Hello,

We sell beginners' flying toys through toy and electronics chains, and our customers now ask for a live picture on their phone. Please design a ready-to-fly toy quadcopter with a camera. We plan 100,000 a year.

With the propellers turning it must stay within 330 mm square and 120 mm high. We want it near 100 g with camera and battery, and won't accept more than 130 g. It should lift at least one and a half times its own weight and fly for six minutes. It must run on 3.7 V and charge from our existing USB lead, which gives 4.2 V through a two-pin BT2.0 socket. Mean draw is to be 14 W at most.

The camera is a Wi-Fi module we already buy: 640 x 480, a board 26 mm square, 17 mm deep with its lens, 0.8 W. The user aims it by hand from level to 45 degrees down, and takes it off without tools. It must never touch the ground on landing.

Beginners crash. The aircraft should survive drops from 1 m, and a 5 N sideways push on a propeller hub must not bend anything for good. A jammed propeller must not burn out motor or board. It will land in damp grass. It should hold its height by itself, show by day which end is the nose, and be visible at dusk. Clip-on propeller guards will be packed loose in the box, so give them a place.

The aircraft without its handset should cost us no more than 12 US dollars at the factory gate. The maker is a general toy factory with moulding, presses, a tool room, printing and its own electronics line. Suppliers of castings, springs, turned parts, wire, rubber, foam, motors and cells are close by.

Regards,
Product manager, flying toys

# The design

**What six minutes on one small cell demands**

Fourteen watts for a tenth of an hour is 1.4 Wh, which at 3.7 V is 380 mAh. That cell weighs 9.5 g. The load cases are hover, full throttle, a jammed rotor, a 5 N push on a hub and a 1 m drop.

I reckon with 117 g, so each rotor carries 0.29 N in the hover. Lifting power falls as the propellers grow. The 330 mm square allows 135 mm propellers with their axes 157 mm apart: 157 + 135 = 292 mm over the tips, with 22 mm between neighbours.

**Why the motors are geared**

Brushless motors with four speed controllers would do the job, but the price rules them out. That leaves brushed coreless motors, 7 x 20 mm, giving 0.73 mN m per ampere.

Driven directly, a 135 mm propeller that needs 3.5 mN m in the hover would draw 3.5 / 0.73 = 4.8 A. The motor stalls at 5.4 A, so almost nothing is left to climb with. Direct drive with 60 mm propellers needs 135 / 60 = 2.25 times the ideal hovering power, which would cut a 7.6 minute hover to about 4, even without the gears' losses.

One spur stage solves it. Eleven teeth on sixty give 5.45 : 1. At 85 % efficiency the rotor gets 0.73 x 5.45 x 0.85 = 3.4 mN m per ampere:

- Hover, 4,100 rpm: 3.5 mN m, 1.0 A per motor.
- Full throttle, 5,600 rpm: 6.4 mN m, 1.9 A per motor and 0.53 N of lift.

**Holding the gears in mesh inside a thin toy**

Module 0.4 puts motor and rotor 14.2 mm apart. Bearings moulded into the two body halves would make that distance depend on two tools and the seam. Instead one nylon carrier holds the motor in a sleeve and the rotor shaft in a tube. It is pressed on two pegs in the lower shell and clamped by the upper shell's screw bosses.

The pinion is nylon and the wheel acetal, since unlike plastics run better together. A jammed motor gives 0.73 x 5.4 = 3.9 mN m, or 1.8 N at the pinion's 2.2 mm pitch radius. On a 2 mm face that is below 10 MPa, and damp nylon yields near 40.

The shaft is 1.96 mm stainless steel. A 5 N push at blade height acts 16.9 mm above the upper bush: 84.5 N mm over 0.74 mm³ is 114 MPa, under the 205 MPa yield of soft 304. A 1.5 mm shaft would see 255 MPa and bend.

Ball bearings would cost more than this duty needs. Eight plain brass bushes carry the shafts with 0.04 mm play. Solid brass holds no oil, so each bush is greased at assembly.

**A body of two shells**

Tube arms with separate pods and a centre box would mean many more pieces and joints. Two ABS shells parted at a level seam form centre, arms and pods together, with 0.9 mm walls. At this volume each gets a mould without slides, so every slot, well and window is open along the mould's travel. Eighteen 1.4 mm screws go in from below.

Slotted towers cool the motors. Each pod has a recess, three notches and a screw boss for a guard. The propellers are polypropylene, in two hands: purple in front, grey behind.

**Where the camera goes**

On the nose, a 12 g camera 58 mm ahead of centre would shift the balance by 12 x 58 / 117 = 6 mm, and the trim would change whenever it came off. Under the belly it hangs close to the centre. The cell needs the same place, so the camera's rail slides on to the battery door. The door laps the rim of the bay, which carries a blow round the cell.

The head tilts on a side trunnion. A 6 x 1.5 mm O-ring squeezed to 1.2 mm supplies friction, which I estimate at 10 mN m. Even the whole 12 g at a 10 mm lever needs only 1.2. A peg in a window stops the head at level and at 45 degrees. A sprung detent holds the rail, and a rearward push frees it, by hand or in a crash.

The legs set the ground clearance. The tilt axis stands 38.5 mm up and the lens ring reaches 22.7 mm below it at full tilt, which leaves 15.8 mm. Level, the head clears by 21 mm. The legs are polypropylene and snap into sockets, so a hard landing can pull one out instead of breaking it.

**Board, current and leads**

One 45 x 42 mm board lies above the battery with controller, gyro, radio and barometer. Foam over the barometer keeps the rotors' wash off, for height hold. Each motor has a resettable fuse that holds 2 A and trips from 4 A, so a jammed motor's 5.4 A is cut off within about three seconds. At part throttle a jam can stay under that trip, so the controller also measures each motor's current, across a resistor of 20 milliohms. A jammed motor takes at least 5.4 / 1.9 = 2.8 times what a turning one does at the same throttle. When one takes twice as much for half a second, the controller cuts all four.

Full throttle takes 4 x 2 + 0.3 = 8.3 A. The cell gives 25 x 0.38 = 9.5 A and the BT2.0 connector carries 9 A. A jam then raises the current to 5.4 + 3 x 2 + 0.3 = 11.7 A until the controller's cut, so the makers of cell and connector must confirm that surge before release. The connector sits on a 60 mm pigtail, so the user plugs the cell in outside the bay.

Motor and lamp leads run in the hollow arms, and pairs of pins hold the motor leads below the seam. The camera lead loops past the door's hinge so that the door can open with the camera on.

**Putting it together, and mending it**

The four drives are built on the bench and pushed on their pegs. Lamps, board and plugs follow, then the upper shell is lowered over the shafts and screwed. Propellers, cell, door, camera and legs go on from outside, and a user can replace each of them. A propeller comes off with one screw.

**Checked against the brief**

- 330 mm square: met, 292 mm. 120 mm high: met, about 113 mm.
- Mass: I set 101 g as the nominal figure, but my estimate of the parts is 117 g. The 130 g limit is met on that estimate, still to be weighed; the wish for about 100 g is missed. Shells and door, at about 50 g, are the place to save, but taking all 17 g there would thin their walls from 0.9 to about 0.6 mm, which I wouldn't risk with beginners. Will you take 117 g?
- Lift of 1.5 times the weight: 4 x 0.53 = 2.12 N against 1.15 N, or 1.85 times, with 3.7 V at the motors. The cell will sag, so to be tested.
- Six minutes at 14 W or less: in a steady hover the motors are pulsed about two thirds of the time, so they take 4 x 1.0 x 2/3 = 2.7 A from the cell, and the electronics 0.3 A. That makes 3 A, 11 W and 7.6 minutes. At a mean of 14 W, six minutes empties the cell with no reserve. To be tested.
- 3.7 V and the existing charging lead: met, by one cell, full at 4.2 V, whose BT2.0 plug fits the lead's socket.
- Camera tilt and removal without tools: met. The module, 26 mm square and 17 mm deep, fits the head's 33 x 33 x 28 mm. Ground clearance: 15.8 mm at the worst angle, standing on flat ground; a hard landing, with legs that bend or come out, is to be tested. Legs 10 mm shorter would leave 5.8 mm, a gap that grass and bumps easily fill. The longer legs bend more easily, though, and a lawn of 30 mm will still brush the camera. The height limit leaves only 7 mm for longer legs, so I must ask: does grass count as ground?
- 5 N push on a hub: the shaft passes at 114 MPa; the whole drive is to be tested.
- 1 m drops: to be tested.
- Jammed propeller: fused against the full 5.4 A. At part throttle, where a jam can stay under the 4 A trip, the controller cuts the motors. To be tested.
- Damp grass: shafts and bushes don't rust, but the vents let water in and nylon swells. The carrier's crush ribs bite 0.2 mm on the motor to allow for the swelling. The flight board gets a coat of varnish after soldering, kept off barometer, switch, sockets and the fuses, which must be free to swell to trip. To be tested.
- Height hold: to be tested in flight.
- Nose shown by day: met by propeller colour. Visible at dusk: a lamp in each arm, to be tested. All four are red, so at dusk they don't tell nose from tail.
- Guards: met, each pod has a seat.
- 12 dollars: not costed; parts, moulds and labour must be priced before release. Brushed motors, plain bushes, a two-shell body and moulds mostly without slides serve it.

Three weak points stay open. The motor plugs are rated at 2 A, which full throttle nearly reaches. A jam at two thirds throttle puts 5.4 x 2/3 = 3.6 A through one, and only the controller's cut keeps it from overheating. Plugs rated for the fuse's 4 A trip, or soldered leads, must replace them. The fuses hold 2 A too, and less when warm, so that margin must be worked out. And the bushes depend on their first grease: if it fails in a wear run, they must become oil-filled sintered bronze.

The questions of weight and grass stay open too, and the release of the model that follows waits for your answers.

design.py (build123d, millimetres) builds the pieces and their assembly, and ends with product, the parts list, where each made piece names the folder of its shop programs. Its other words: bodies: what moves as one, the first standing still; joins: how the copies of a body hold; joints: a tree, each at 0 in the pose drawn; after: joints that move first; holds_by: the pair that keeps a setting, or hand, or load; lifted: off the floor for this move; flexible: thin and springy; stops: copies that meet at the end of a range; couples: gears, screws, belts and cables; cables: drawn only; order: each copy with the way it comes from, and how far; show: about six seconds of the product at work; limbs: a latch, tab or flap that bends as part of its piece; yearly: how many are made in a year; spec: the ratings, loads, sizes and flows of such a product; turn: leaves its place by turning; drives: what moves each axis; balances: it walks, flies, swims or balances. Part 1 of 3:

FILE: design.py
"""A geared, single-cell toy quadcopter with a hanging camera. The nose points to -y."""

import functools
import math
from bisect import bisect
from itertools import accumulate

from build123d import *

# The aircraft stands without its four clip-on guards: they are accessories, packed loose with handset and charger.

# ---- Layout. On an arm, u runs outward along its diagonal and v across it ----
ROTOR_U = 111
ARM_ANGLES = (225, 315, 45, 135)  # front right, front left, rear left, rear right
BLADE_ANGLES = (124, 51, 135, 43)
WALL = 0.9
DRAFT = 1.5
PIN_DRAFT = 0.6  # bosses, ribs and cores
SEAM_Z = 80
OVERRUN = 4  # the skins are drawn this far past the seam, then parted there

# ---- Shell outline at the seam: (x, y) at the body, (u, v) on the arms ----
WAIST = [(35.6, 0), (36.2, 8), (38, 16), (41.6, 24.4)]
ARM_FLANK = [(54, 10.7), (62, 9.7), (71, 9), (80, 8.6), (87.5, 8.9), (92.5, 9.7), (95.5, 10.8)]
ARM_FACE = [(56, 10.6), (62, 10.1), (71, 9.5), (80, 9), (87.5, 8.8), (92.5, 9.7), (95.5, 10.8)]
POD = [(98.5, 12.3), (102.5, 13.9), (108, 14.7), (113, 14.4), (118, 13), (122, 10.6), (125.5, 6.1), (127.2, 0)]
POD_BACK = [(92, 0), (92.8, 4), (95, 8.3)]
ARM_END = [(98.5, 11.8), (102.5, 11.8), (107.5, 9.4), (111, 5), (112, 0)]
ARM_ROOT = [(29.5, 45.5), (25.5, 44.9), (20, 45.3), (14, 45.8), (7, 45.2), (0, 44.8)]
NOSE_BLEND = [(29.5, 45.5), (25.5, 45), (21.4, 45.9)]
NOSE = [(17.8, 48.5), (13.7, 53.1), (7.6, 57.1), (0, 58.7)]
TAIL_BLEND = [(29.5, 45.4), (26, 44.9), (22.8, 46.2)]
TAIL = [(20.9, 49.3), (19.7, 53.3), (18.1, 55.8), (15.2, 56.7), (12.2, 55.4), (7, 53.1), (0, 52.2)]
CANOPY_SIDE = [(21.5, -42.2), (26.3, -29.5), (28.5, -14), (28.5, 0), (27.1, 16), (24.5, 32.5), (22.3, 43.8)]
EDGE_R = 2

# ---- Upper shell ----
RIDGE = [(0, 91.3), (30, 91.2), (42, 91), (59, 89.9), (73, 88.9), (90, 87.7), (101, 86), (130, 83)]  # u, z
ROOF_FALL = [(0, 0), (1, 0.1), (4, 1.1), (9, 3), (18, 5), (40, 7)]  # v, drop from the ridge
ROOF_CROWN = [(35, 0.6), (55, 1)]  # u, share of that drop
ROOF_GRID = [1, 2.5, 5, 8, 12, 17, 23, 30, 38, 47, 57, 68, 80, 90, 100, 115]
CANOPY = [(-60, 83.4, 22), (-52, 90.5, 23.5), (-40, 98, 31), (-28, 102.7, 36.5), (-10, 105.8, 34), (10, 105, 34.5), (33, 99.8, 36.5), (60, 90, 33)]  # y, crown z, radius
COCKPIT_LINE = [(23.8, 6), (22, -11), (19.4, -23.7), (15.3, -34.7), (8.8, -43.9), (0, -47.2)]
BROW_LINE = [(21.3, 2), (16.3, -4.7), (10, -10), (0, -13)]
GROOVE_W, GROOVE_DEPTH, GROOVE_LEAN = 0.6, 0.45, 10
DIMPLE_AT, DIMPLE_R, DIMPLE_DEPTH = (23.7, 5.6), 1.7, 0.4
NOSE_SLIT = [(18.5, -39.4), (13.7, -47.4), (9, -51.7)]
NOSE_SLIT_W = [(0, 0.4), (0.55, 1.3), (1, 2)]  # share of its length, width
FIN = [(4, 103.8, 4.2), (40, 105.7, 1.4), (49, 93, 1.4)]  # y, top z, half width there
FIN_LEAN = 20
GILLS = [((9.5, 30), (17.7, 32.6)), ((11, 17.3), (20, 19.9))]
GILL_W, GILL_DEPTH, GILL_MOUTH = 3.2, 1.5, (1, 2)
SCOOP = [(42.5, 1.5, 91.4, 5.7), (60.3, -1, 87.9, 3.9)]  # u, v, floor z, half width
SCOOP_CHANNEL_W, SCOOP_CHANNEL_DEPTH = 1.7, 0.7
VENT_U, VENT_V, VENT_PITCH, VENT_COUNT = 75.9, 4.3, 2.7, 4
VENT_L, VENT_W, VENT_ANGLE = 4.8, 1, 50
POD_TOP_Z = 87
SLEEVE_D, SLEEVE_Z = 12, 95
BRIDGE_W, BRIDGE_Z = 8.4, 94.2
TOWER_D, TOWER_Z = 13.2, 101
TOWER_SLOT_R, TOWER_SLOT_W, TOWER_SLOT_Z = 5.2, 2.2, 92
GUARD_SEAT_U, GUARD_SEAT_R, GUARD_SEAT_SET, GUARD_SEAT_Z = 116.5, 12.6, 2.2, 83.5
GUARD_NOTCH_W, GUARD_NOTCH_ANGLE, GUARD_BOSS_U = 3, 55, 124

# ---- Lower shell ----
FLOOR = [(0, 67), (30, 67.6), (45, 68.3), (63, 69.2), (81, 69.8), (92, 70), (140, 70)]  # u, z
KEEL = [(-64, 8.5), (-57, 4.6), (-50, 1.2), (-42, -0.8), (-25, -1.5), (20, -1.3), (35, -0.3), (50, 1.5), (64, 3)]  # y, rise
KEEL_FADE = [(0, 1), (12, 0.9), (22, 0.4), (32, 0), (100, 0)]  # x, share of the rise
FLOOR_GRID = [8, 16, 24, 32, 40, 48, 56, 64, 74, 85, 96]
POD_FLOOR_Z = FLOOR[-1][1]
STUB_Z, ROTOR_STUB_D, MOTOR_STUB_D, STUB_SLOT_W = 66.6, 6.8, 8.4, 2.4
GRILLE = [(9.3, 2, 20, 58), (9.3, 2, 99, 46), (5.7, 2, 22, 60), (5.7, 2, 116, 42)]  # radius, width, start, sweep; mirrored
DRAIN_U, DRAIN_D = 123.4, 2.4
WINDOW, WINDOW_U = 3.2, 55
BELLY_Z, BELLY_W, BELLY_LEAN = 64.4, 30.4, 20
BELLY_VENT_Y, BELLY_VENT_L, BELLY_VENT_PITCH, BELLY_VENT_COUNT = -30, 6, 3, 5
COLLAR_U, COLLAR_L, COLLAR_W, COLLAR_Z = 42.7, 16.4, 7.8, 65
SOCKET_L, SOCKET_W, SOCKET_TOP_Z = 12.4, 5.4, 71.5
BAY_W, BAY_FRONT, BAY_REAR, BAY_TOP_Z, BAY_OPENING = 21.4, -20.6, 31.1, 73.5, 15
BAY_WINDOW_L, BAY_WINDOW_Z = 23, 66.5
BAY_BRIDGE_END, SPRUE_Y, SPRUE_HOLE_D = -3, -8, 3.2  # the roof is shut from the bulkhead to here; the sprue is drilled out of it
CLIP_US, CLIP_V, CLIP_GAP, CLIP_PIN_D, CLIP_Z = (69, 85.5), 4.2, 1.5, 1.2, 74.5  # pairs of pins that pinch the motor's leads
BAY_Y, BAY_L = (BAY_FRONT + BAY_REAR) / 2, BAY_REAR - BAY_FRONT

# ---- Screws: 1.4 mm thread-forming, for plastics ----
SCREW_D, PILOT_D, CLEAR_D, WELL_D, BOSS_D = 1.4, 1.1, 1.6, 3.1, 2.9
LONG_SCREW, SHORT_SCREW, PILOT_DEPTH = 5, 4, 4.8
POD_SCREW_U, POD_SCREW_V, ARM_SCREW_U = 98, 7.6, 80.7
NOSE_SCREW, WAIST_SCREW = (15.3, -42), (30, 0)
TAIL_SCREW = (14, 47)
BOSS_Z, SPIGOT, SPIGOT_LEAD = 74, 0.8, 15  # the bosses enter the tops of the wells and locate the shells

# ---- Rotor drive ----
MODULE, PINION_TEETH, WHEEL_TEETH, SHIFT, BACKLASH = 0.4, 11, 60, 0.3, 0.1
CENTRES = MODULE * (PINION_TEETH + WHEEL_TEETH) / 2
MOTOR_U, RATIO = ROTOR_U - CENTRES, WHEEL_TEETH / PINION_TEETH
PINION_Z, PINION_FACE, PINION_TIP_D = 71.2, 3.5, 5.3
WHEEL_Z, WHEEL_FACE, WHEEL_TIP_D, WHEEL_RIM_D, WHEEL_WEB = 71.8, 2, 24.5, 21, 0.85
WHEEL_HUB_D, WHEEL_HUB_Z = 3.9, 70.5
SPOKE_COUNT, SPOKE_ROOT_W, SPOKE_TIP_W, SPOKE_R = 5, 2.3, 1.2, 0.7
CORELESS_MOTOR_D = 7  # can diameter
CORELESS_MOTOR_L = 20  # can length, without the front bearing's nose
CORELESS_MOTOR_SHAFT = 1.0  # shaft diameter
CORELESS_MOTOR_E = 5  # shaft length from the front face
CORELESS_MOTOR_NOSE = 2.5  # diameter of the front bearing's nose
CORELESS_MOTOR_WIRE = 0.8  # lead diameter over its sleeve
PRESS, BITE, BORE_LEAD = 0.04, 0.09, 0.3  # on the diameter: of a plain fit, and of knurls
DECK_Z, DECK_T, EAR_D, MOTOR_GRIP = 75, 1, 4.6, 7
PEG_U, PEG_V, PEG_D, PEG_H = 102.2, 10.9, 1.4, 1.5  # two pegs in each pod, outboard of the drive's centre of mass
PEG_SHELF_W, PEG_EYE_D, PEG_HEX = 1.6, 2.8, 1.34  # the carrier's hexagonal eyes are pushed on them
MOTOR_Z = DECK_Z + DECK_T
TUBE_D, TUBE_TOP_Z, CARRIER_WALL, CARRIER_RIB_H = 4.4, 94.6, 0.7, 6
MOTOR_BORE_D, MOTOR_RIB_D, MOTOR_RIB_COUNT = 7.1, 0.7, 4
MOTOR_BITE = 0.2  # of the crush ribs, on the diameter: they still grip when the nylon is damp and the motor warm
MOTOR_STOP_D, MOTOR_STOP_U = 1.5, MOTOR_U + 1.5
TUBE_COLLAR_D, TUBE_COLLAR_Z, TUBE_LEAD, TUBE_LEAD_ANGLE = 6.4, 92.4, 0.8, 25
BUSH_BORE, BUSH_SEAT_D, BUSH_L, BUSH_FLANGE_D, BUSH_FLANGE_T = 2, 3, 1.6, 4, 0.4
BUSH_LEAD = (0.15, 0.3)  # across, along
RUNNING_PLAY, END_PLAY, MOULDED_PLAY = 0.04, 0.2, 0.2
SHAFT_D, SHAFT_Z, SHAFT_L = BUSH_BORE - RUNNING_PLAY, 71.2, 28
SHAFT_KNURL_L, SHAFT_CHAMFER, SHAFT_STOP_D = 3, 0.2, 1.2
SHAFT_HOLE_D = SHAFT_D - BITE
SEAT_Z = TUBE_TOP_Z + BUSH_FLANGE_T + END_PLAY
SEAT_D, SEAT_TOP_Z, SEAT_FLAT, SEAT_FLAT_L, SEAT_PLAY = 3.9, 108, 1.45, 5, 0.15

# ---- Propeller, about its hub's lower end ----
HUB_Z, HUB_D, HUB_WELL_D, HUB_FLOOR = 95.6, 6, 4.3, 1.2
PROP_R, BLADE_Z = 67.5, 111.9
BLADE_ROOT_W, BLADE_TIP_W, BLADE_KINK_X, BLADE_CORNER = 12.2, 10.8, 4.6, (20.8, 15.2)
BLADE = [(0, 0, 0, 2), (4, 0.1, -0.3, 1.6), (9, 0.28, -1, 1.1), (21, 0.45, -1.6, 0.85), (45, 0.35, -1.1, 0.78), (70, 0.23, -0.4, 0.75)]  # x, pitch slope, rise, thickness
BLADE_CAMBER, BLADE_EDGE = 0.009, 0.7

# ---- Leg: (u, z); the feet stand on z = 0 ----
LEG_OUTER = [(50.5, 65), (59.5, 52.4), (68.5, 35.1), (75.3, 17.8), (79.8, 4)]
LEG_INNER = [(35, 64.8), (37.3, 56), (43, 49.8), (51, 45.6), (58, 38.1), (64.5, 26.7), (70.8, 11.8), (73.6, 4)]
LEG_W, LEG_WALL, LEG_EDGE_R, LEG_GROOVE_R = 6.6, 0.75, 0.4, 2
LEG_WEB = [(0, 0.75), (0.5, 0.75), (0.8, 1.3), (1, 2)]  # share of its length, thickness; it grows toward the ankle
FOOT_W, FOOT_TOE_U, FOOT_RIM = 14.5, 85.5, 0.8
BARB, BARB_H, BARB_RAMP, BARB_BLADE_T = 0.45, 1.8, 35, 1
FOOT_POCKET = [(-0.5, 6, 0.8, 3.6, 3.2), (7.5, 3.4, 1, 1.8, 2.8)]  # from the heel; half width and height above the ground at its floor and its roof

# ---- Battery door ----
DOOR_Z, DOOR_GAP, DOOR_LAP = BELLY_Z - WALL, 0.2, 1.5  # it laps the bay's rim, which takes a blow on the camera past the cell
DOOR_VENT_Y, DOOR_VENT_L, DOOR_VENT_W, DOOR_VENT_COUNT = 15, 15, 1.5, 4
DOOR_SWING = 130  # it opens until the camera's drum lies on the tail
HINGE_Y, HINGE_Z, STUB_D, HEEL_H = 28.5, 63.1, 2.4, 1
CRADLE_X, CRADLE_W, CRADLE_T, CRADLE_LIP, CRADLE_SNAP, CRADLE_SWING = 13.1, 2.6, 1.5, 2, 0.25, 5
LATCH_W, LATCH_T, LATCH_ROOT_Y, LATCH_TOP_Z, LATCH_BEND_Y, LATCH_BEND_R = 16, 1.35, -16.7, 74, -17.2, 0.6
LATCH_BARB_W, LATCH_CATCH, LATCH_LEDGE_Z, LATCH_SWING = 7, 0.65, 65.8, 8
LATCH_PLAY = 0.55  # the barb dips 0.3 as it bends back, and must still rise over its ledge
LATCH_TAB_W, LATCH_TAB_T, LATCH_TAB_Y, LATCH_TAB_Z = 14, 1.2, -26.5, 60.5  # ahead of the lens ring
RAIL_W, RAIL_T, RAIL_L, RAIL_PLAY, RAIL_SIDE_PLAY, HOOK_LIP, HOOK_WALL = 14, 1.3, 16, 0.15, 0.05, 1.5, 1.05
DETENT_W, DETENT_L, DETENT_H, DETENT_SLOPE, DETENT_PRELOAD = 7, 9.5, 0.5, 45, 0.2

# ---- Camera, about its tilt axis: x along it, y up, z along the line of sight ----
CAMERA_Y, CAMERA_Z, TILT = -5.5, 38.5, 45
DRUM_Z = -8  # the trunnion stands ahead of the drum's centre, so that the lens keeps 15 mm off the ground at full tilt
HEAD, HEAD_R, HEAD_FRONT, HEAD_BACK = 35, 3.5, 7.5, 14.5
HEAD_BEVEL_Z, HEAD_BEVEL = -6, 10  # the back's top falls away, to swing under the yoke
LENS_RING = [(16.2, 7.4), (14.7, 8.2), (14.2, 9.8), (14, 18.1), (13.6, 18.5), (11.8, 18.5), (11.7, 18), (11.1, 18), (7, 15), (6.1, 15), (6, 16.3), (3.9, 16.3), (3.8, 15.9), (0, 15.9)]  # r, z
LENS_ROOM = [(15.7, 6.5), (14, 7.5), (13.3, 9.6), (13.1, 17.1), (11.4, 17.1), (7.3, 14.1), (5.2, 14.1), (5.1, 15), (0, 15)]
LENS_HOLE_D = 4.4
DRUM_D, DRUM_BORE, DRUM_L, CAP_L = 30, 28.1, 6.5, 3.5
DRUM_HOLE_D, DRUM_HOLE_R, DRUM_HOLE_START, DRUM_HOLE_PITCH, DRUM_HOLE_COUNT = 7.2, 9.2, 35, 54, 4
DRUM_FACE, GUSSET_ZS, GUSSET_T, GUSSET_END_Y = 1.3, (-8.3, -2.7), 1.05, -4
NECK_W, NECK_H, NECK_Y, NECK_WEB = 10, 4.8, 18.9, 1.1
YOKE_FRONT, YOKE_BACK, YOKE_BAR, YOKE_R = 5, 9, 3.4, 1.5
TRUNNION_D, TRUNNION_COLLAR_D, ORING_CORD, ORING_ROOM = 6, 8.4, 1.5, 1.2  # O-ring 6 x 1.5
WEDGE_TIP, WEDGE_L, WEDGE_W = 0.5, 1.8, 10  # the rims thin to a wedge that slips in behind the O-ring and squeezes it
STOP_PEG_D, STOP_PEG_R = 2.4, 10
MODULE_W, MODULE_T, MODULE_Z, MODULE_HOLE = 26, 0.8, -0.8, 11
CAMERA_LEAD_PITCH, RELIEF_HOLE_D, RELIEF_D, RELIEF_LIP = 0.65, 4, 5.4, 0.8

# ---- Electrics ----
BOARD_W, BOARD_L, BOARD_T, BOARD_R, BOARD_Z = 45, 42, 0.8, 3, 78
BOARD_HOLE, BOARD_HOLE_D = (19.3, 17.8), 1.7
MOTOR_SOCKET, LIGHT_SOCKET = (12, 17), (4.2, 17.8)
SWITCH_AT, CAMERA_SOCKET_AT, PIGTAIL_AT, BAROMETER_AT, AERIAL_AT = (19.5, -5), (19.5, 7.5), (0, -10), (12.8, 0.6), (-20.8, 6)
# Plugs: pins, pitch, hole in the board; the socket's length, width and height; the length of the plug's grip
PH2 = (2, 2, 0.75, 5.9, 4.5, 6, 2)  # JST PH
PICO2 = (2, 1.25, 0.5, 4.25, 3.2, 4.2, 1.5)  # Molex PicoBlade
PICO3 = (3, 1.25, 0.5, 5.5, 3.2, 4.2, 10)  # the same, with a grip that reaches out of the belly
BT2 = (2, 3.2, 1.3, 7, 3.6, 6, 5)  # BT2.0, both halves on leads
PIGTAIL_D, PIGTAIL_LOOP_Y, PIGTAIL_LOOP_R, BATTERY_SOCKET_Y = 1.3, 4, 5, 14.5
PLUG_WALL, PLUG_RIDGE = 0.5, 1
SWITCH_L, SWITCH_W, SWITCH_H, SWITCH_PITCH, SWITCH_HOLE = 8.5, 3.7, 3.5, 2.5, 0.9
LEVER_L, LEVER_X, LEVER_Y, SWITCH_TRAVEL = 10, 2, 1.5, 2
FOAM_D, FOAM_T, FOAM_RING_T, FOAM_WINDOW_D = 9.6, 2, 1.5, 3.6
CELL_PAD_W, CELL_PAD_L, CELL_PAD_T, CELL_PAD_R = 14, 8, 2, 1
WIRE_HOLE_D, LED_HOLE_D = 0.7, 0.9
AERIAL_D, AERIAL_L, AERIAL_H, AERIAL_BEND_R = 0.6, 31, 9, 3
LIGHT_U, LIGHT_Z, LED_D, LED_FLANGE_D, LED_FLANGE_T, LED_H, LED_PITCH = 62.5, 74, 3, 3.8, 1, 5.2, 2.54
LIGHT_BOARD_L, LIGHT_BOARD_W, LIGHT_BOARD_R, LIGHT_BOARD_X, LIGHT_WIRE_X, LIGHT_WIRE_Y = 10, 5.5, 1, -2.9, -6.6, 1.1
CELL_L, CELL_W, CELL_T, CELL_Y, CELL_Z = 36.5, 20, 7, 5, 65.1  # with its protection board; the foam leaves it a tenth to swell
CELL_PLAY = 0.3  # at each end
BULKHEAD_Y = CELL_Y - CELL_L / 2 - CELL_PLAY - WALL / 2


def tan(degrees):
    return math.tan(math.radians(degrees))


def xy(u, v):
    """A place on the rear left arm; v counts toward the waist."""
    return ((u + v) / math.sqrt(2), (u - v) / math.sqrt(2))


def pair(x, y):
    return [(x, y), (-x, y)]


def corners(x, y):
    """In the order of the arms."""
    return [(-x, -y), (x, -y), (x, y), (-x, y)]


def on_arms(u, v=0, z=0):
    return [Rot(0, 0, angle) * Pos(u, v, z) for angle in ARM_ANGLES]


def left(places):
    """Those on the +x half: each shell is modelled as that half, and mirrored."""
    return [place for place in places if place.position.X > 0]


def on_left_arms(u, v=0, z=0):
    return left(on_arms(u, v, z))


def smooth(rows, x, column=1):
    """The value at x on a fair curve through the rows."""
    xs, ys = [row[0] for row in rows], [row[column] for row in rows]
    rates = [(ys[k + 1] - ys[k]) / (xs[k + 1] - xs[k]) for k in range(len(xs) - 1)]
    slopes = [rates[0], *(2 * p * q / (p + q) if p * q > 0 else 0 for p, q in zip(rates, rates[1:])), rates[-1]]
    x = min(max(x, xs[0]), xs[-1])
    k = min(bisect(xs, x) - 1, len(xs) - 2)
    h = xs[k + 1] - xs[k]
    t = (x - xs[k]) / h
    return (1 + 2 * t) * (1 - t) ** 2 * ys[k] + t * (1 - t) ** 2 * h * slopes[k] + t * t * (3 - 2 * t) * ys[k + 1] + t * t * (t - 1) * h * slopes[k + 1]


def post(d, z0, z1, draft=PIN_DRAFT):
    """A round boss or core pin, d across at z0, that narrows toward z1 (or widens, with a negative draft)."""
    plane = Plane((0, 0, z0), x_dir=(1, 0, 0), z_dir=(0, 0, z1 - z0))
    high = abs(z1 - z0)
    return Solid.make_cone(d / 2, d / 2 - high * tan(draft), high, plane) if draft else Solid.make_cylinder(d / 2, high, plane)


def pad(length, width, radius, z0, z1, draft=PIN_DRAFT):
    """The same with a rectangular section and round corners."""
    less = abs(z1 - z0) * tan(draft)
    with BuildPart() as body:
        for z, inset in ((z0, 0), (z1, less)):
            with BuildSketch(Plane.XY.offset(z)):
                if radius:
                    RectangleRounded(length - 2 * inset, width - 2 * inset, max(radius - inset, 0.2))
                else:
                    Rectangle(length - 2 * inset, width - 2 * inset)
        loft(ruled=True)
    return body.part.solid()


def prism(points, width):
    """An outline in (y, z), drawn out to both sides along x."""
    with BuildPart() as body:
        with BuildSketch(Plane.YZ):
            with BuildLine():
                Polyline(points, close=True)
            make_face()
        extrude(amount=width / 2, both=True)
    return body.part


def ring(points, inset, z):
    """A fair closed curve through the points (counter-clockwise), moved in by inset."""
    given = [Vector(x, y, z) for x, y in points]
    count = len(given)
    ways = [((b - a) / (b - a).length ** 2 + (c - b) / (c - b).length ** 2).normalized() for a, b, c in zip(given[-1:] + given, given, given[1:] + given)]
    moved = [p + Vector(-way.Y, way.X) * inset for p, way in zip(given, ways)]
    run = [0, *accumulate((b - a).length for a, b in zip(given, given[1:] + given))]
    whole = Edge.make_spline(moved, periodic=True, parameters=run)
    breaks = [*range(0, count, count // 2 if count < 60 else 7)]
    ends = [whole.param_at_point(moved[k]) if k else 0 for k in breaks] + [1]
    return Wire([whole.trim(a, b) for a, b in zip(ends, ends[1:])])


def side_wall(points, inset, z):
    """The drafted body inside an outline, from just past the seam to z."""
    way = 1 if z > SEAM_Z else -1
    levels = (SEAM_Z - way * OVERRUN, z)
    return Solid.make_loft([ring(points, inset + way * (level - SEAM_Z) * tan(DRAFT), level) for level in levels], ruled=True)


def mirrored(half):
    """A closed outline from its +x half, which runs from front to rear."""
    return half + [(-x, y) for x, y in half[-2:0:-1]]


def frame_plan(pod, front, rear):
    quarter = WAIST + [xy(u, v) for u, v in ARM_FLANK + pod] + [xy(u, -v) for u, v in pod[-2::-1] + ARM_FACE[::-1]]
    return mirrored([(x, -y) for x, y in (quarter + front)[:0:-1]] + quarter + rear)


def relief(height, grid, depth):
    """The body that reaches depth up or down from a sculpted face."""
    steps = [-s for s in grid[::-1]] + [0] + grid
    face = Face.make_surface_from_array_of_points([[(x, y, height(x, y)) for y in steps] for x in steps], tol=0.03, min_deg=3, max_deg=3)
    return Solid.extrude(face, (0, 0, depth))


def roof_z(a, b):
    """Top of the arms; a and b run along the two diagonals."""
    u = math.hypot(a, b)
    return smooth(RIDGE, u) - smooth(ROOF_CROWN, u) * smooth(ROOF_FALL, abs(a * b) / max(u, 1))


def floor_z(x, y):
    return smooth(FLOOR, math.hypot(x, y)) + smooth(KEEL, y) * smooth(KEEL_FADE, abs(x))


def canopy_z(x, y):
    radius = smooth(CANOPY, y, 2)
    return smooth(CANOPY, y) - radius + math.sqrt(radius**2 - x**2)


@functools.cache
def dome(inset):
    """The canopy's crown: arcs, one behind another."""
    sections, foot = [], SEAM_Z - OVERRUN - 1
    for y in range(CANOPY[0][0], CANOPY[-1][0] + 1, 8):
        slope = smooth(CANOPY, y + 0.5) - smooth(CANOPY, y - 0.5)
        crown, radius = smooth(CANOPY, y) - inset * math.hypot(1, slope), smooth(CANOPY, y, 2) - inset
        sweep = math.acos((radius - crown + foot) / radius)
        points = [(radius * math.sin(sweep * k / 5), y, crown - radius + radius * math.cos(sweep * k / 5)) for k in range(5, -6, -1)]
        sections.append(Wire([Edge.make_spline(points, parameters=list(range(11))), Edge.make_line(points[-1], points[0])]))
    return Solid.make_loft(sections)


def fin(inset):
    sections, foot = [], RIDGE[2][1] - 2
    for k, (y, top, half) in enumerate(FIN):
        y, top, half = y - inset * 0.6 * k, top - inset, half - inset * 0.75
        flare = half + (top - foot) * tan(FIN_LEAN)
        sections.append(Wire.make_polygon([(flare, y, foot), (half, y, top), (-half, y, top), (-flare, y, foot)]))
    return Solid.make_loft(sections, ruled=True)


def gill(start, end, inset):
    """A louvre in the canopy that starts flush and deepens outward."""
    a = Vector(*start, canopy_z(*start) - 1.15 * inset)
    b = Vector(*end, canopy_z(*end) - GILL_DEPTH - 1.15 * inset)
    level = Vector(b.X - a.X, b.Y - a.Y)
    width = GILL_W + 2 * inset
    slot = Plane(((a.X + b.X) / 2, (a.Y + b.Y) / 2), x_dir=level) * pad(level.length + width + 3, width, width / 2 - 0.05, b.Z - 4, a.Z + 4, -DRAFT)
    fall = (canopy_z(start[0], start[1] + 0.5) - canopy_z(start[0], start[1] - 0.5))
    return slot.translate(level.normalized() * -1.5).split(Plane(a, z_dir=(b - a).cross(Vector(0, 1, fall))))


def gill_mouth(start, end):
    """The opening at a gill's deep end."""
    way = (Vector(end) - Vector(start)).normalized()
    top = canopy_z(*end)
    return Plane(Vector(end) + way * 0.7, x_dir=way) * pad(*GILL_MOUTH, GILL_MOUTH[0] / 2 - 0.02, top - GILL_DEPTH - 4, top, 0)


def scoop(inset):
    """The ramped intake on the root of the rear left arm: a floor with a channel at each side."""
    def ramp(side, width, depth):
        sections = []
        for k, (u, v, z, half) in enumerate(SCOOP):
            u, z, half = u + inset * k, z - depth * k - inset, half + inset
            v, half = (v + side * (half - width / 2), width / 2 + 0.1) if side else (v, half)
            sections.append(Wire.make_polygon([(*xy(u + 0.3 * k * up, v + s * (half + 0.3 * up)), z + 4 * up) for s, up in ((-1, 0), (1, 0), (1, 1), (-1, 1))]))
        return Solid.make_loft(sections, ruled=True)

    if inset:
        return ramp(0, 0, SCOOP_CHANNEL_DEPTH)
    return ramp(0, 0, 0).fuse(*(ramp(side, SCOOP_CHANNEL_W, SCOOP_CHANNEL_DEPTH) for side in (-1, 1)))


def guard_seat(inset):
    """The recess on a pod, about the rotor, that takes a clip-on guard and its three struts."""
    with BuildPart() as seat:
        with Locations((GUARD_SEAT_SET, 0)):
            add(post(2 * GUARD_SEAT_R + 12 * inset, GUARD_SEAT_Z - inset, POD_TOP_Z + 1, -DRAFT))
        if not inset:
            with PolarLocations(GUARD_SEAT_R + GUARD_SEAT_SET, 3, -GUARD_NOTCH_ANGLE, 3 * GUARD_NOTCH_ANGLE):
                add(pad(5, GUARD_NOTCH_W, 0, GUARD_SEAT_Z + 0.4, POD_TOP_Z + 1, -DRAFT))
            with Locations((GUARD_BOSS_U - ROTOR_U, 0)):
                add(post(BOSS_D + 0.6, GUARD_SEAT_Z - 1, POD_TOP_Z - 0.8), mode=Mode.SUBTRACT)
        split(bisect_by=Plane((GUARD_SEAT_U - ROTOR_U - inset, 0, GUARD_SEAT_Z), z_dir=(1, 0, tan(DRAFT))))
    return seat.part


def pod_head(inset):
    """A pod's top half on an arm along +x: gear housing, shaft sleeve and motor tower."""
    half = POD_BACK + POD
    with BuildPart() as head:
        add(side_wall([(u, -v) for u, v in half] + half[-2:0:-1], inset, POD_TOP_Z - inset))
        if not inset:
            fillet(head.edges().group_by(Axis.Z)[-1], WALL - 0.1)
        with Locations((ROTOR_U, 0)):
            add(guard_seat(inset), mode=Mode.SUBTRACT)
            add(post(SLEEVE_D - 2 * inset, SLEEVE_Z - inset, SEAM_Z + 1, -DRAFT))
        with Locations(((ROTOR_U + MOTOR_U) / 2, 0)):
            add(pad(ROTOR_U - MOTOR_U, BRIDGE_W - 2 * inset, 0, BRIDGE_Z - inset, SEAM_Z + 1, -DRAFT))
        with Locations((MOTOR_U, 0)):
            add(post(TOWER_D - 2 * inset, TOWER_Z - inset, SEAM_Z + 1, -DRAFT))
        if not inset:
            fillet(head.edges().group_by(Axis.Z)[-1], WALL / 2)
    return head.part


@functools.cache
def upper_skin(inset):
    """Half the upper shell as a solid body, inset from its outside."""
    with BuildPart() as arm:
        add(side_wall(frame_plan(ARM_END, ARM_ROOT, ARM_ROOT), inset, TOWER_Z))
        add(relief(lambda a, b: roof_z(a, b) - 1.04 * inset, ROOF_GRID, -30).rotate(Axis.Z, 45), mode=Mode.INTERSECT)
        fillet(arm.edges().filter_by(lambda e: min(v.Z for v in e.vertices()) > SEAM_Z), EDGE_R - inset)
        Box(ROTOR_U, ROTOR_U, BLADE_Z, align=Align.MIN, mode=Mode.INTERSECT)
        add(scoop(inset), mode=Mode.SUBTRACT)
        add(pod_head(inset).rotate(Axis.Z, 45))
    with BuildPart() as skin:
        add(side_wall(mirrored([(x, -y) for x, y in NOSE[::-1]] + CANOPY_SIDE + TAIL), inset, BLADE_Z))
        add(dome(inset), mode=Mode.INTERSECT)
        add(fin(inset))
        split(bisect_by=Plane.YZ)
        add([gill(start, end, inset) for start, end in GILLS], mode=Mode.SUBTRACT)
        add([arm.part, arm.part.mirror(Plane.XZ)])
    return skin.part


def groove(points, widths, inset):
    """A trough that follows the canopy along a fair line; its downhill wall stands square to the surface. widths: (share of the length, width of the floor)."""
    line, count, sections = Edge.make_spline(points), 2 * len(points) + 3, []
    for t in (k / (count - 1) for k in range(count)):
        at, across = line @ t, (line % t).cross(Vector(0, 0, 1))
        rise = Vector(canopy_z(at.X + 0.5, at.Y) - canopy_z(at.X - 0.5, at.Y), canopy_z(at.X, at.Y + 0.5) - canopy_z(at.X, at.Y - 0.5))
        floor, lips = [], []
        for side in (-1, 1):
            edge = at + across * side * (smooth(widths, t) / 2 + inset)
            floor.append(Vector(edge.X, edge.Y, canopy_z(edge.X, edge.Y) - (GROOVE_DEPTH + inset) * math.hypot(1, rise.length)))
            lips.append(floor[-1] + (across * side * (max(-side * rise.dot(across), 0) + tan(GROOVE_LEAN)) + Vector(0, 0, 1)) * 1.5)
        sections.append(Wire.make_polygon(floor + lips[::-1]))
    return Solid.make_loft(sections)


def canopy_grooves(inset):
    """Cockpit outline with the dimple at its end, brow line and the slit on the nose; with an inset, the beads inside that back them."""
    x, y = DIMPLE_AT
    out = Vector(canopy_z(x - 0.5, y) - canopy_z(x + 0.5, y), canopy_z(x, y - 0.5) - canopy_z(x, y + 0.5), 1).normalized()
    dimple = Pos(Vector(x, y, canopy_z(x, y)) + out * (DIMPLE_R - DIMPLE_DEPTH)) * Rot(0, -45, 0) * Solid.make_sphere(DIMPLE_R + inset)
    lines = [groove(half + [(-x, y) for x, y in half[-2::-1]], [(0, GROOVE_W), (1, GROOVE_W)], inset) for half in (COCKPIT_LINE, BROW_LINE)]
    return lines + [groove(NOSE_SLIT, NOSE_SLIT_W, inset), dimple]


def tower_slots():
    """Six cooling slots in each tower; the two over the bridge are shorter."""
    slots = []
    for angle in range(30, 360, 60):
        foot = SLEEVE_Z + 0.5 if angle in (30, 330) else TOWER_SLOT_Z
        length = TOWER_D / 2 - TOWER_SLOT_R + TOWER_SLOT_W + 1
        slot = pad(length, TOWER_SLOT_W, TOWER_SLOT_W / 2 - 0.05, foot, TOWER_Z + 1, -PIN_DRAFT)
        slots += [place * Rot(0, 0, angle) * Pos(TOWER_SLOT_R + (length - TOWER_SLOT_W) / 2, 0) * slot for place in on_left_arms(MOTOR_U)]
    return slots


POD_SCREWS = [place for side in (-1, 1) for place in on_arms(POD_SCREW_U, side * POD_SCREW_V)]
BODY_SCREWS = on_arms(ARM_SCREW_U) + [Pos(x, y) for at in (NOSE_SCREW, WAIST_SCREW, TAIL_SCREW) for x, y in pair(*at)]


def both_halves(half):
    return half.fuse(half.mirror(Plane.YZ), glue=True)


def pilot(z, way):
    """The cored hole in which a screw forms its thread, from z up (1) or down (-1)."""
    return post(PILOT_D + 0.05, z, z + way * PILOT_DEPTH)


def upper_half():
    with BuildPart() as room:
        add(upper_skin(WALL))
        add(canopy_grooves(WALL - 0.15), mode=Mode.SUBTRACT)
        with Locations(left(POD_SCREWS + BODY_SCREWS)):
            add(post(BOSS_D + 0.03, SEAM_Z, TOWER_Z, -PIN_DRAFT), mode=Mode.SUBTRACT)
        # A pin in each tower keeps the motor down in mesh; a collar in each sleeve holds the carrier's tube
        with Locations(on_left_arms(MOTOR_STOP_U)):
            add(post(MOTOR_STOP_D, MOTOR_Z + CORELESS_MOTOR_L, TOWER_Z, -PIN_DRAFT), mode=Mode.SUBTRACT)
        with Locations(on_left_arms(ROTOR_U)):
            add(post(TUBE_COLLAR_D, TUBE_COLLAR_Z, SLEEVE_Z, -DRAFT), mode=Mode.SUBTRACT)
    with BuildPart() as shell:
        add(upper_skin(0))
        split(bisect_by=Plane.XY.offset(SEAM_Z))
        add(room.part, mode=Mode.SUBTRACT)
        # The bosses reach down past the seam: those of the pods press on the carriers
        for places, foot in ((POD_SCREWS, MOTOR_Z), (BODY_SCREWS, BOSS_Z)):
            with Locations(left(places)):
                add(post(BOSS_D + 0.03, SEAM_Z, foot))
        cuts = canopy_grooves(0) + tower_slots() + [gill_mouth(start, end) for start, end in GILLS]
        cuts += [place * pilot(foot, 1) for places, foot in ((POD_SCREWS, MOTOR_Z), (BODY_SCREWS, BOSS_Z)) for place in left(places)]
        bore = TUBE_D + MOULDED_PLAY
        tube_hole = post(bore, TUBE_COLLAR_Z + TUBE_LEAD, SLEEVE_Z + 1, 0) + post(bore, TUBE_COLLAR_Z + TUBE_LEAD, TUBE_COLLAR_Z - 0.1, -TUBE_LEAD_ANGLE)
        cuts += [place * tube_hole for place in on_left_arms(ROTOR_U)]
        cuts += [place * post(PILOT_D, GUARD_SEAT_Z - 2, POD_TOP_Z, 0) for place in on_left_arms(GUARD_BOSS_U)]
        vent = pad(VENT_L, VENT_W, VENT_W / 2 - 0.02, POD_TOP_Z - 3, RIDGE[2][1], 0)
        for side in (-1, 1):
            for k in range(VENT_COUNT):
                cuts += [place * Rot(0, 0, side * VENT_ANGLE) * vent for place in on_left_arms(VENT_U + k * VENT_PITCH, side * VENT_V)]
        add(cuts, mode=Mode.SUBTRACT)
    return shell.part


def make_upper_shell():
    with BuildPart() as shell:
        add(both_halves(upper_half()))
    return shell.part


@functools.cache
def lower_skin(inset):
    """Half the lower shell as a solid body, inset from its outside, with the battery bay and the screw wells sunk in."""
    with BuildPart() as skin:
        add(side_wall(frame_plan(POD, NOSE_BLEND + NOSE, TAIL_BLEND + TAIL), inset, BELLY_Z - 3))
        add(relief(lambda x, y: floor_z(x, y) + inset, FLOOR_GRID, 30), mode=Mode.INTERSECT)
        fillet(skin.edges().filter_by(lambda e: max(v.Z for v in e.vertices()) < SEAM_Z), EDGE_R - inset)
        lumps = [Pos(0, BAY_Y) * pad(BELLY_W - 1.4 * inset, BAY_L + BELLY_W - BAY_W - 1.4 * inset, 5 - inset, BELLY_Z + inset, POD_FLOOR_Z, -BELLY_LEAN)]
        for u, d in ((ROTOR_U, ROTOR_STUB_D), (MOTOR_U - 0.5, MOTOR_STUB_D)):
            lumps += [place * post(d - 2 * inset, STUB_Z + inset, POD_FLOOR_Z + 2, -DRAFT) for place in on_left_arms(u)]
        add(lumps)
        split(bisect_by=Plane.YZ)
        hollows = [Pos(0, BAY_Y) * pad(BAY_W + 2 * inset, BAY_L + 2 * inset, 0.5 + inset, BELLY_Z - 1, BAY_TOP_Z + inset)]
        for places, top in ((POD_SCREWS, DECK_Z), (BODY_SCREWS, BOSS_Z)):
            hollows += [place * post(WELL_D + 2 * inset, top - WALL + inset, BELLY_Z + 1, -PIN_DRAFT) for place in left(places)]
        add(hollows, mode=Mode.SUBTRACT)
    return skin.part


def leg_sockets():
    return [place * pad(SOCKET_L, SOCKET_W, 0, SOCKET_TOP_Z, COLLAR_Z - 1, -PIN_DRAFT) for place in on_left_arms(COLLAR_U)]


def stub_slots():
    return [place * pad(MOTOR_STUB_D + 2, STUB_SLOT_W, 0, POD_FLOOR_Z - 1.2, STUB_Z - 1, -2 * DRAFT) for place in on_left_arms(MOTOR_U - 0.5)]


def seam_windows():
    """Square windows in the flanks, open to the seam."""
    notch = pad(WINDOW, 3, 0, SEAM_Z - WINDOW, SEAM_Z + 1, -DRAFT)
    on_arm = Rot(0, 0, 45) * Pos(WINDOW_U, WALL / 2 - ARM_FLANK[0][1]) * notch
    return [Pos(WAIST[0][0] - WALL / 2, 0) * Rot(0, 0, 90) * notch, on_arm, on_arm.mirror(Plane.XZ)]


def roof_slots():
    """In the bay's roof: one for the latch's bend, and one in which the cell's plug and its leads are stowed."""
    spans = ((LATCH_W + 2, BAY_FRONT + 0.3, BULKHEAD_Y - WALL), (BAY_OPENING, BAY_BRIDGE_END, BAY_REAR - 0.3))
    return [Pos(0, (start + end) / 2) * pad(width, end - start, 0, BAY_TOP_Z - 0.2, BAY_TOP_Z + 2, 0) for width, start, end in spans]


def latch_notch():
    """In the bay's front wall; its sill is the latch's ledge."""
    return Pos(0, BAY_FRONT) * pad(LATCH_W + 1, 3, 0, LATCH_LEDGE_Z, BAY_TOP_Z + 2, -PIN_DRAFT)


def bay_windows():
    """One in each side wall airs the cell; one in the rear wall leaves its leads room to bend."""
    side = pad(BAY_W - BAY_OPENING - 1, BAY_WINDOW_L, 0, BAY_WINDOW_Z, BAY_TOP_Z + 2, -2 * DRAFT)
    rear = pad(BAY_OPENING - 2, 3, 0, BAY_WINDOW_Z, BAY_TOP_Z + 2, -2 * DRAFT)
    return [Pos(BAY_W / 2 - WALL, BAY_BRIDGE_END + 1.5 + BAY_WINDOW_L / 2) * side, Pos(0, BAY_REAR) * rear]


def cradle():
    """A hook under the belly, open to the rear; the door's stub snaps in over its lip."""
    inner = (STUB_D + MOULDED_PLAY) / 2
    outer, crest_z = inner + CRADLE_T, BELLY_Z - HINGE_Z - STUB_D + CRADLE_SNAP
    crest, top = (math.sqrt(inner**2 - crest_z**2), crest_z), BELLY_Z - HINGE_Z + 0.3
    with BuildPart() as hook:
        with BuildSketch(Plane.YZ):
            with BuildLine():
                Polyline((-inner, 0), (-inner - 0.05, top), (-outer - 0.05, top), (-outer, 0))
                RadiusArc((-outer, 0), (0, -outer), -outer)
                Polyline((0, -outer), (CRADLE_LIP - 0.6, 0.1 - outer), (CRADLE_LIP, -inner - 0.2), crest)
                ThreePointArc(crest, (0, -inner), (-inner, 0))
            make_face()
        extrude(amount=CRADLE_W, both=True)
        add(pad(CRADLE_W, 4 * outer, 0, top, -2 * outer), mode=Mode.INTERSECT)
    return Pos(CRADLE_X, HINGE_Y, HINGE_Z) * hook.part


def cradle_window():
    """The blade of the core that forms a cradle's inside passes through the belly over it."""
    inner = (STUB_D + MOULDED_PLAY) / 2
    return Pos(CRADLE_X, HINGE_Y + (CRADLE_LIP - inner) / 2) * pad(CRADLE_W, CRADLE_LIP + inner + 0.1, 0, HINGE_Z - inner - 0.2, BELLY_Z + 2 * WALL, -2 * DRAFT)


def clip_side(k):
    """On arm k the leads run along the side that faces nose or tail."""
    return -1 if k % 2 else 1


def lower_half():
    with BuildPart() as room:
        add(lower_skin(WALL))
        solid = [place * pad(SOCKET_L + 2 * WALL, SOCKET_W + 2 * WALL, WALL, SOCKET_TOP_Z, COLLAR_Z, -PIN_DRAFT) for place in on_left_arms(COLLAR_U)]
        solid += [place * post(LED_D + 2 * WALL, LIGHT_Z, COLLAR_Z, -PIN_DRAFT) for place in on_left_arms(LIGHT_U)]  # lamp holders
        solid += [Pos(x, y) * post(BOSS_D, BOARD_Z, BELLY_Z, -PIN_DRAFT) for x, y in corners(*BOARD_HOLE)[1:3]]
        solid += [place * post(WELL_D + 2 * WALL - 0.02, BOSS_Z, BOSS_Z + SPIGOT) - place * post(BOSS_D + 0.15, BOSS_Z, BOSS_Z + 2 * SPIGOT, -SPIGOT_LEAD) for place in left(BODY_SCREWS)]
        peg = post(PEG_D, DECK_Z - 0.2, DECK_Z + DECK_T, 0) + post(PEG_D, DECK_Z + DECK_T, DECK_Z + PEG_H, SPIGOT_LEAD)
        for side in (-1, 1):
            shelf = Pos(0, side * PEG_SHELF_W) * pad(PEG_SHELF_W, 3 * PEG_SHELF_W, 0.6, DECK_Z, COLLAR_Z, -PIN_DRAFT)
            solid += [place * (shelf + peg) for place in on_left_arms(PEG_U, side * PEG_V)]
            solid += [on_arms(u, clip_side(k) * CLIP_V + side * (CLIP_GAP + CLIP_PIN_D) / 2)[k] * post(CLIP_PIN_D, CLIP_Z, COLLAR_Z, -PIN_DRAFT) for u in CLIP_US for k in (1, 2)]
        add(solid, mode=Mode.SUBTRACT)
    with BuildPart() as shell:
        add(lower_skin(0))
        split(bisect_by=Plane.XY.offset(SEAM_Z), keep=Keep.BOTTOM)
        with Locations(on_left_arms(COLLAR_U)):
            add(pad(COLLAR_L, COLLAR_W, 2.6, COLLAR_Z, POD_FLOOR_Z, -DRAFT))
        add(room.part, mode=Mode.SUBTRACT)
        # A bulkhead ahead of the cell and two ribs behind it box it in
        rib_w = (BAY_W - BAY_OPENING) / 2
        with Locations((BAY_W / 2 - rib_w / 2 + 0.3, 2 * CELL_Y - BULKHEAD_Y)):
            add(pad(rib_w, WALL, 0, CELL_Z + 2, BAY_TOP_Z + 0.3, -PIN_DRAFT))
        add(Pos(0, BULKHEAD_Y) * pad(BAY_W + 0.6, WALL, 0, BELLY_Z, BAY_TOP_Z + 0.3, -PIN_DRAFT).split(Plane.YZ))
        add(cradle_window(), mode=Mode.SUBTRACT)
        add(cradle())
        cuts = leg_sockets() + stub_slots() + seam_windows() + roof_slots() + bay_windows() + [latch_notch()]
        cuts += [place * post(CLEAR_D, BOSS_Z - 2, SEAM_Z, 0) for place in left(POD_SCREWS + BODY_SCREWS)]
        cuts += [Pos(x, y) * pilot(BOARD_Z, -1) for x, y in corners(*BOARD_HOLE)[1:3]]
        cuts += [place * post(LED_D + MOULDED_PLAY, LIGHT_Z, COLLAR_Z, 0) for place in on_left_arms(LIGHT_U)]
        cuts += [place * post(DRAIN_D, POD_FLOOR_Z - 1, POD_FLOOR_Z + 1.5, 0) for place in on_left_arms(DRAIN_U)]
        with BuildSketch(Plane.XY.offset(POD_FLOOR_Z - 1), mode=Mode.PRIVATE) as grille:
            for radius, width, start, sweep in GRILLE:
                for side in (-1, 1):
                    SlotArc(Edge.make_circle(radius, start_angle=min(side * start, side * (start + sweep)), end_angle=max(side * start, side * (start + sweep))), width)
        cuts += [place * Solid.extrude(face, (0, 0, 2.5)) for place in on_left_arms(ROTOR_U, 0, POD_FLOOR_Z - 1) for face in grille.sketch_local.faces()]
        cuts += [Pos(k * BELLY_VENT_PITCH, BELLY_VENT_Y) * pad(1.4, BELLY_VENT_L, 0.65, BELLY_Z, POD_FLOOR_Z, 0) for k in range(BELLY_VENT_COUNT // 2 + 1)]
        add(cuts, mode=Mode.SUBTRACT)
    return shell.part


def belly_ports():
    """For the switch's lever and the camera's plug."""
    lever = Pos(*SWITCH_AT) * pad(LEVER_Y + 1, LEVER_X + SWITCH_TRAVEL + 1, 0.5, BELLY_Z, POD_FLOOR_Z, 0)
    return [lever, Pos(*CAMERA_SOCKET_AT) * pad(PICO3[4] + 1.4, PICO3[3] + 2, 0.8, BELLY_Z, POD_FLOOR_Z, 0)]


def make_lower_shell():
    with BuildPart() as shell:
        add(both_halves(lower_half()))
        add(belly_ports(), mode=Mode.SUBTRACT)
        with Locations((0, SPRUE_Y, BAY_TOP_Z)):
            Hole(SPRUE_HOLE_D / 2, 2 * WALL)
    return shell.part


def blade_section(x, below=None):
    """The cambered section of the blades at x, a little wider than their outline; or all that lies under its middle line, down to below."""
    slope, rise, thick = (smooth(BLADE, abs(x), column) for column in (1, 2, 3))
    way = math.copysign(1, x)
    trail = smooth([(0, 8), (BLADE_KINK_X, 8.5), (BLADE_CORNER[0], BLADE_CORNER[1] + 1.5), (PROP_R + 3, 7)], abs(x))
    lead = -8
    level = BLADE_Z - HUB_Z + rise

    def point(y, up):
        return Vector(x, way * y, level - slope * y - BLADE_CAMBER * min(abs(x) / 10, 1) * (y - lead) * (y - trail) - BLADE_CAMBER * min(abs(x) / 10, 1) * 60 + up)

    def arc(edge, middle):
        points = [point(lead, edge), point((lead + trail) / 2, middle), point(trail, edge)]
        return Edge.make_spline(points[:: int(way)], parameters=[0, 0.5, 1])

    if below is not None:
        mid = arc(0, 0)
        a, b = mid @ 0, mid @ 1
        return Wire([mid, *Wire.make_polygon([b, (x, b.Y + 3, below), (x, a.Y - 3, below), a], close=False).edges()])
    top, bottom = arc(BLADE_EDGE / 2 - 0.04, thick / 2), arc(0.04 - BLADE_EDGE / 2, -thick / 2)
    return Wire([top, Edge.make_line(top @ 1, bottom @ 1), bottom, Edge.make_line(bottom @ 0, top @ 0)])


def blade_loft(below=None):
    return Solid.make_loft([blade_section(x, below) for x in range(-70, 71, 4)])


def flatted(d, z0, z1, flat, flat_z):
    """A drafted spindle with a flat above flat_z."""
    with BuildPart() as spindle:
        add(post(d, z0, z1))
        with Locations((0, flat + d / 2)):
            add(pad(2 * d, d, 0, flat_z, z1 + 1, -PIN_DRAFT), mode=Mode.SUBTRACT)
    return spindle.part


def hub_well():
    return post(HUB_WELL_D, SEAT_TOP_Z - HUB_Z + HUB_FLOOR, BLADE_Z - HUB_Z + 3, -PIN_DRAFT)

@functools.cache
def make_propeller_cw():
    """Turns clockwise seen from above: the straight edge leads."""
    top, seat_top = BLADE_Z - HUB_Z, SEAT_TOP_Z - HUB_Z
    with BuildPart() as propeller:
        with BuildSketch():
            half = [(BLADE_KINK_X, BLADE_ROOT_W / 2), BLADE_CORNER, (PROP_R, BLADE_TIP_W / 2), (PROP_R, -BLADE_TIP_W / 2)]
            Polygon([(-x, -y) for x, y in half[::-1]] + half[::-1], align=None)
            fillet(vertices().filter_by(lambda v: abs(v.X) > PROP_R - 1), 4.6)
            fillet(vertices().filter_by(lambda v: abs(v.X) < BLADE_CORNER[0] + 1), 4)
        extrude(amount=top + 4)
        add(blade_loft(), mode=Mode.INTERSECT)
        with BuildSketch(Plane.XZ):
            Polygon((0, 0), (HUB_D / 2, 0), (HUB_D / 2 + 0.15, top - 3), (HUB_D / 2 + 0.7, top - 0.1), (0, top - 0.1), align=None)
        revolve(axis=Axis.Z)
        add(flatted(SEAT_D + SEAT_PLAY, 0, seat_top, SEAT_FLAT + SEAT_PLAY / 2, seat_top - SEAT_FLAT_L + 0.5), mode=Mode.SUBTRACT)
        add(hub_well(), mode=Mode.SUBTRACT)
        add(post(CLEAR_D, 0, top, 0), mode=Mode.SUBTRACT)
    return propeller.part


def make_propeller_ccw():
    with BuildPart() as propeller:
        add(make_propeller_cw())
        mirror(about=Plane.YZ, mode=Mode.REPLACE)
    return propeller.part


def wedge_plan(span, width0, width1):
    """A tall block that widens along x, the way in which the leg's mould opens."""
    with BuildPart() as wedge:
        with BuildSketch(Plane.XY.offset(-1)):
            Polygon((span[0], -width0 / 2), (span[1], -width1 / 2), (span[1], width1 / 2), (span[0], width0 / 2), align=None)
        extrude(amount=SEAM_Z)
    return wedge.part


def leg_blank(less, profile):
    """The profile (u, z), as wide as the leg less that much a side."""
    span = (LEG_INNER[0][0] - 1, FOOT_TOE_U + 4)
    with BuildPart() as blank:
        extrude(Plane.XZ * profile, amount=LEG_W, both=True)
        add(wedge_plan(span, LEG_W - 2 * less, LEG_W - 2 * less + 2 * (span[1] - span[0]) * tan(PIN_DRAFT)), mode=Mode.INTERSECT)
    return blank.part


def leg_channel():
    """The groove down the leg's outer side, round at its top."""
    inner = Edge.make_spline(LEG_INNER)
    floor = [inner @ t + (inner % t).cross(Vector(0, 0, -smooth(LEG_WEB, t))) for t in (0.02 + k * 0.0955 for k in range(11))]
    floor.append(floor[-1] + (inner % 1) * 2)
    with BuildSketch() as profile:
        with BuildLine():
            Spline(floor)
            Polyline(floor[-1], (FOOT_TOE_U, floor[-1].Y - 0.3), (FOOT_TOE_U, floor[0].Y + 0.6), floor[0])
        make_face()
    with BuildPart() as channel:
        add(leg_blank(LEG_WALL, profile.sketch))
        fillet(channel.edges().filter_by(lambda e: e.length > 40).sort_by(Axis.Z)[-2:], LEG_GROOVE_R)
    return channel.part


def foot_pocket():
    """The foot is cored out from its heel."""
    with BuildPart() as pocket:
        for u, wide, floor, narrow, roof in FOOT_POCKET:
            with BuildSketch(Plane.YZ.offset(LEG_INNER[-1][0] + u)):
                Polygon((-wide, floor), (wide, floor), (narrow, roof), (-narrow, roof), align=None)
        loft(ruled=True)
    return pocket.part


def make_leg():
    ankle_z, heel_u = LEG_INNER[-1][1], LEG_INNER[-1][0]
    with BuildSketch() as profile:
        with BuildLine():
            Spline(LEG_OUTER)
            Spline(LEG_INNER)
            Line(LEG_OUTER[0], LEG_INNER[0])
            Line(LEG_OUTER[-1], LEG_INNER[-1])
        make_face()
    with BuildPart() as leg:
        add(leg_blank(0, profile.sketch))
        fillet(leg.edges().filter_by(lambda e: e.length > 40).sort_by(Axis.X)[-2:], LEG_EDGE_R)
        add(leg_channel(), mode=Mode.SUBTRACT)
        # The foot: a half cone, straight at the heel
        sections = []
        for z, half, toe in ((0, FOOT_W / 2, FOOT_TOE_U), (FOOT_RIM, FOOT_W / 2, FOOT_TOE_U), (ankle_z + 0.2, LEG_W / 2 + 0.7, LEG_OUTER[-1][0] + 0.7)):
            heel, start = heel_u - 0.3, toe - half + 0.2
            sections.append(Wire([*Wire.make_polygon([(start, half - 0.2, z), (heel, half, z), (heel, -half, z), (start, 0.2 - half, z)], close=False).edges(), Edge.make_three_point_arc((start, 0.2 - half, z), (toe, 0, z), (start, half - 0.2, z))]))
        add(Solid.make_loft(sections, ruled=True).split(Plane((heel_u - 0.3, 0, 0), z_dir=(-tan(PIN_DRAFT), 0, 1))))
        add(foot_pocket(), mode=Mode.SUBTRACT)
        # Two barbed blades snap into the socket. The barbs slope well over the angle of friction, so that a leg pulls out by hand
        for side in (-1, 1):
            for way in (-1, 1):
                slack = (1 - way) / 2 * SOCKET_L * tan(PIN_DRAFT)
                out, inside, catch = SOCKET_W / 2 - 0.02 - slack, SOCKET_W / 2 - BARB_BLADE_T + slack, SOCKET_TOP_Z + 0.05 + slack
                crest, tip = catch + BARB * tan(BARB_RAMP), catch + BARB_H - 2 * slack
                outline = [(inside, COLLAR_Z - 0.5), (out, COLLAR_Z - 0.5), (out, catch), (out + BARB, crest), (out + BARB, crest + 0.2), (out - 0.2, tip), (inside, tip)]
                with BuildSketch(Plane.YZ.offset(COLLAR_U + way * (SOCKET_L - MOULDED_PLAY) / 2)):
                    Polygon([(side * y, z) for y, z in outline[::side]], align=None)
            loft(ruled=True)
    return leg.part


def gear_outline(teeth, shift, tip_d):
    """Involute teeth, 20 degrees, with one tooth on +x."""
    pitch_r, angle = MODULE * teeth / 2, math.radians(20)
    base_r, root_r = pitch_r * math.cos(angle), pitch_r - MODULE * (1.25 - shift)
    thick = MODULE * (math.pi / 2 + 2 * shift * math.tan(angle)) - BACKLASH / 2

    def flank(r, k, side):
        roll = math.acos(min(base_r / r, 1))
        turn = 2 * math.pi * k / teeth + side * (thick / 2 / pitch_r + math.tan(angle) - angle - math.tan(roll) + roll)
        return (r * math.cos(turn), r * math.sin(turn))

    low = max(base_r, root_r)
    edges = []
    for k in range(teeth):
        for side in (-1, 1):
            edges.append(Edge.make_three_point_arc(*(flank(r, k, side) for r in (low, (low + tip_d / 2) / 2, tip_d / 2))))
            if low > root_r:
                edges.append(Edge.make_line(flank(root_r, k, side), flank(low, k, side)))
        edges += [Edge.make_line(flank(tip_d / 2, k, -1), flank(tip_d / 2, k, 1)), Edge.make_line(flank(root_r, k, 1), flank(root_r, k + 1, -1))]
    return Face(Wire(edges))


def make_pinion():
    with BuildPart() as pinion:
        extrude(gear_outline(PINION_TEETH, SHIFT, PINION_TIP_D), amount=PINION_FACE, dir=(0, 0, 1))
        Hole((CORELESS_MOTOR_SHAFT - PRESS) / 2, PINION_FACE * 2)
        with Locations((0, 0, PINION_FACE)):
            add(post(CORELESS_MOTOR_SHAFT + 0.5, 0, -BORE_LEAD, 45), mode=Mode.SUBTRACT)
    return pinion.part


def shaft_hole(depth):
    """The hole, from z = 0 up, into which a knurled end of the rotor shaft is pressed. Its mouth is a light fit on the journal."""
    with BuildPart() as hole:
        add([post(SHAFT_HOLE_D, 0, SHAFT_KNURL_L, 0), post(SHAFT_D - PRESS / 2, SHAFT_KNURL_L, depth, 0)])
    return hole.part


def make_main_gear():
    top = DECK_Z - BUSH_FLANGE_T - END_PLAY - WHEEL_Z
    with BuildPart() as gear:
        extrude(gear_outline(WHEEL_TEETH, -SHIFT, WHEEL_TIP_D), amount=WHEEL_FACE, dir=(0, 0, 1))
        add(post(WHEEL_RIM_D, WHEEL_WEB, WHEEL_FACE, -DRAFT), mode=Mode.SUBTRACT)
        add([post(WHEEL_HUB_D, 0, top), post(WHEEL_HUB_D, 0, WHEEL_HUB_Z - WHEEL_Z)])
        with BuildSketch():
            Circle(WHEEL_RIM_D / 2)
            with PolarLocations(0, SPOKE_COUNT):
                Polygon((0, -SPOKE_ROOT_W / 2), (WHEEL_TIP_D / 2, -SPOKE_TIP_W / 2), (WHEEL_TIP_D / 2, SPOKE_TIP_W / 2), (0, SPOKE_ROOT_W / 2), align=None, mode=Mode.SUBTRACT)
            fillet(vertices(), SPOKE_R)
        extrude(amount=WHEEL_WEB, mode=Mode.SUBTRACT)
        add(Pos(0, 0, SHAFT_Z - WHEEL_Z) * shaft_hole(top + WHEEL_Z - SHAFT_Z), mode=Mode.SUBTRACT)
        Hole(SHAFT_STOP_D / 2)
        add(post(SHAFT_HOLE_D + 0.5, top, top - BORE_LEAD, 45), mode=Mode.SUBTRACT)
    return gear.part


def make_rotor_shaft():
    """A straight knurl at each end keys it to the main gear and the propeller seat. The crests are no larger than the journal,
    so the seat can be pulled off and the shaft drawn out through its bushes. The knurls are drawn plain"""
    with BuildPart() as shaft:
        Cylinder(SHAFT_D / 2, SHAFT_L, align=(Align.CENTER, Align.CENTER, Align.MIN))
        chamfer(shaft.edges().filter_by(GeomType.CIRCLE), SHAFT_CHAMFER)
    return shaft.part


def make_bush():
    """The flange stands on z = 0, the body points down. The seat is knurled to bite in the nylon; it is drawn plain"""
    with BuildPart() as bush:
        with BuildSketch(Plane.XZ):
            seat = (BUSH_SEAT_D + PRESS) / 2
            Polygon((BUSH_BORE / 2, -BUSH_L), (seat - BUSH_LEAD[0], -BUSH_L), (seat, BUSH_LEAD[1] - BUSH_L), (seat, 0), (BUSH_FLANGE_D / 2, 0), (BUSH_FLANGE_D / 2, BUSH_FLANGE_T), (BUSH_BORE / 2, BUSH_FLANGE_T), align=None)
        revolve(axis=Axis.Z)
    return bush.part


def make_propeller_seat():
    """Its flat drives the propeller, so the screw carries no torque; the nylon grips the screw's thread and locks it."""
    top, grip = SEAT_TOP_Z - SEAT_Z, SHAFT_Z + SHAFT_L - SEAT_Z
    with BuildPart() as seat:
        add(flatted(SEAT_D, 0, top, SEAT_FLAT, top - SEAT_FLAT_L))
        add(Pos(0, 0, grip) * Rot(0, 180, 0) * shaft_hole(grip), mode=Mode.SUBTRACT)
        add(post(SHAFT_HOLE_D + 0.5, 0, BORE_LEAD, 45), mode=Mode.SUBTRACT)
        add([pilot(top, -1), post(SHAFT_STOP_D, grip, top - PILOT_DEPTH - WALL)], mode=Mode.SUBTRACT)
    return seat.part
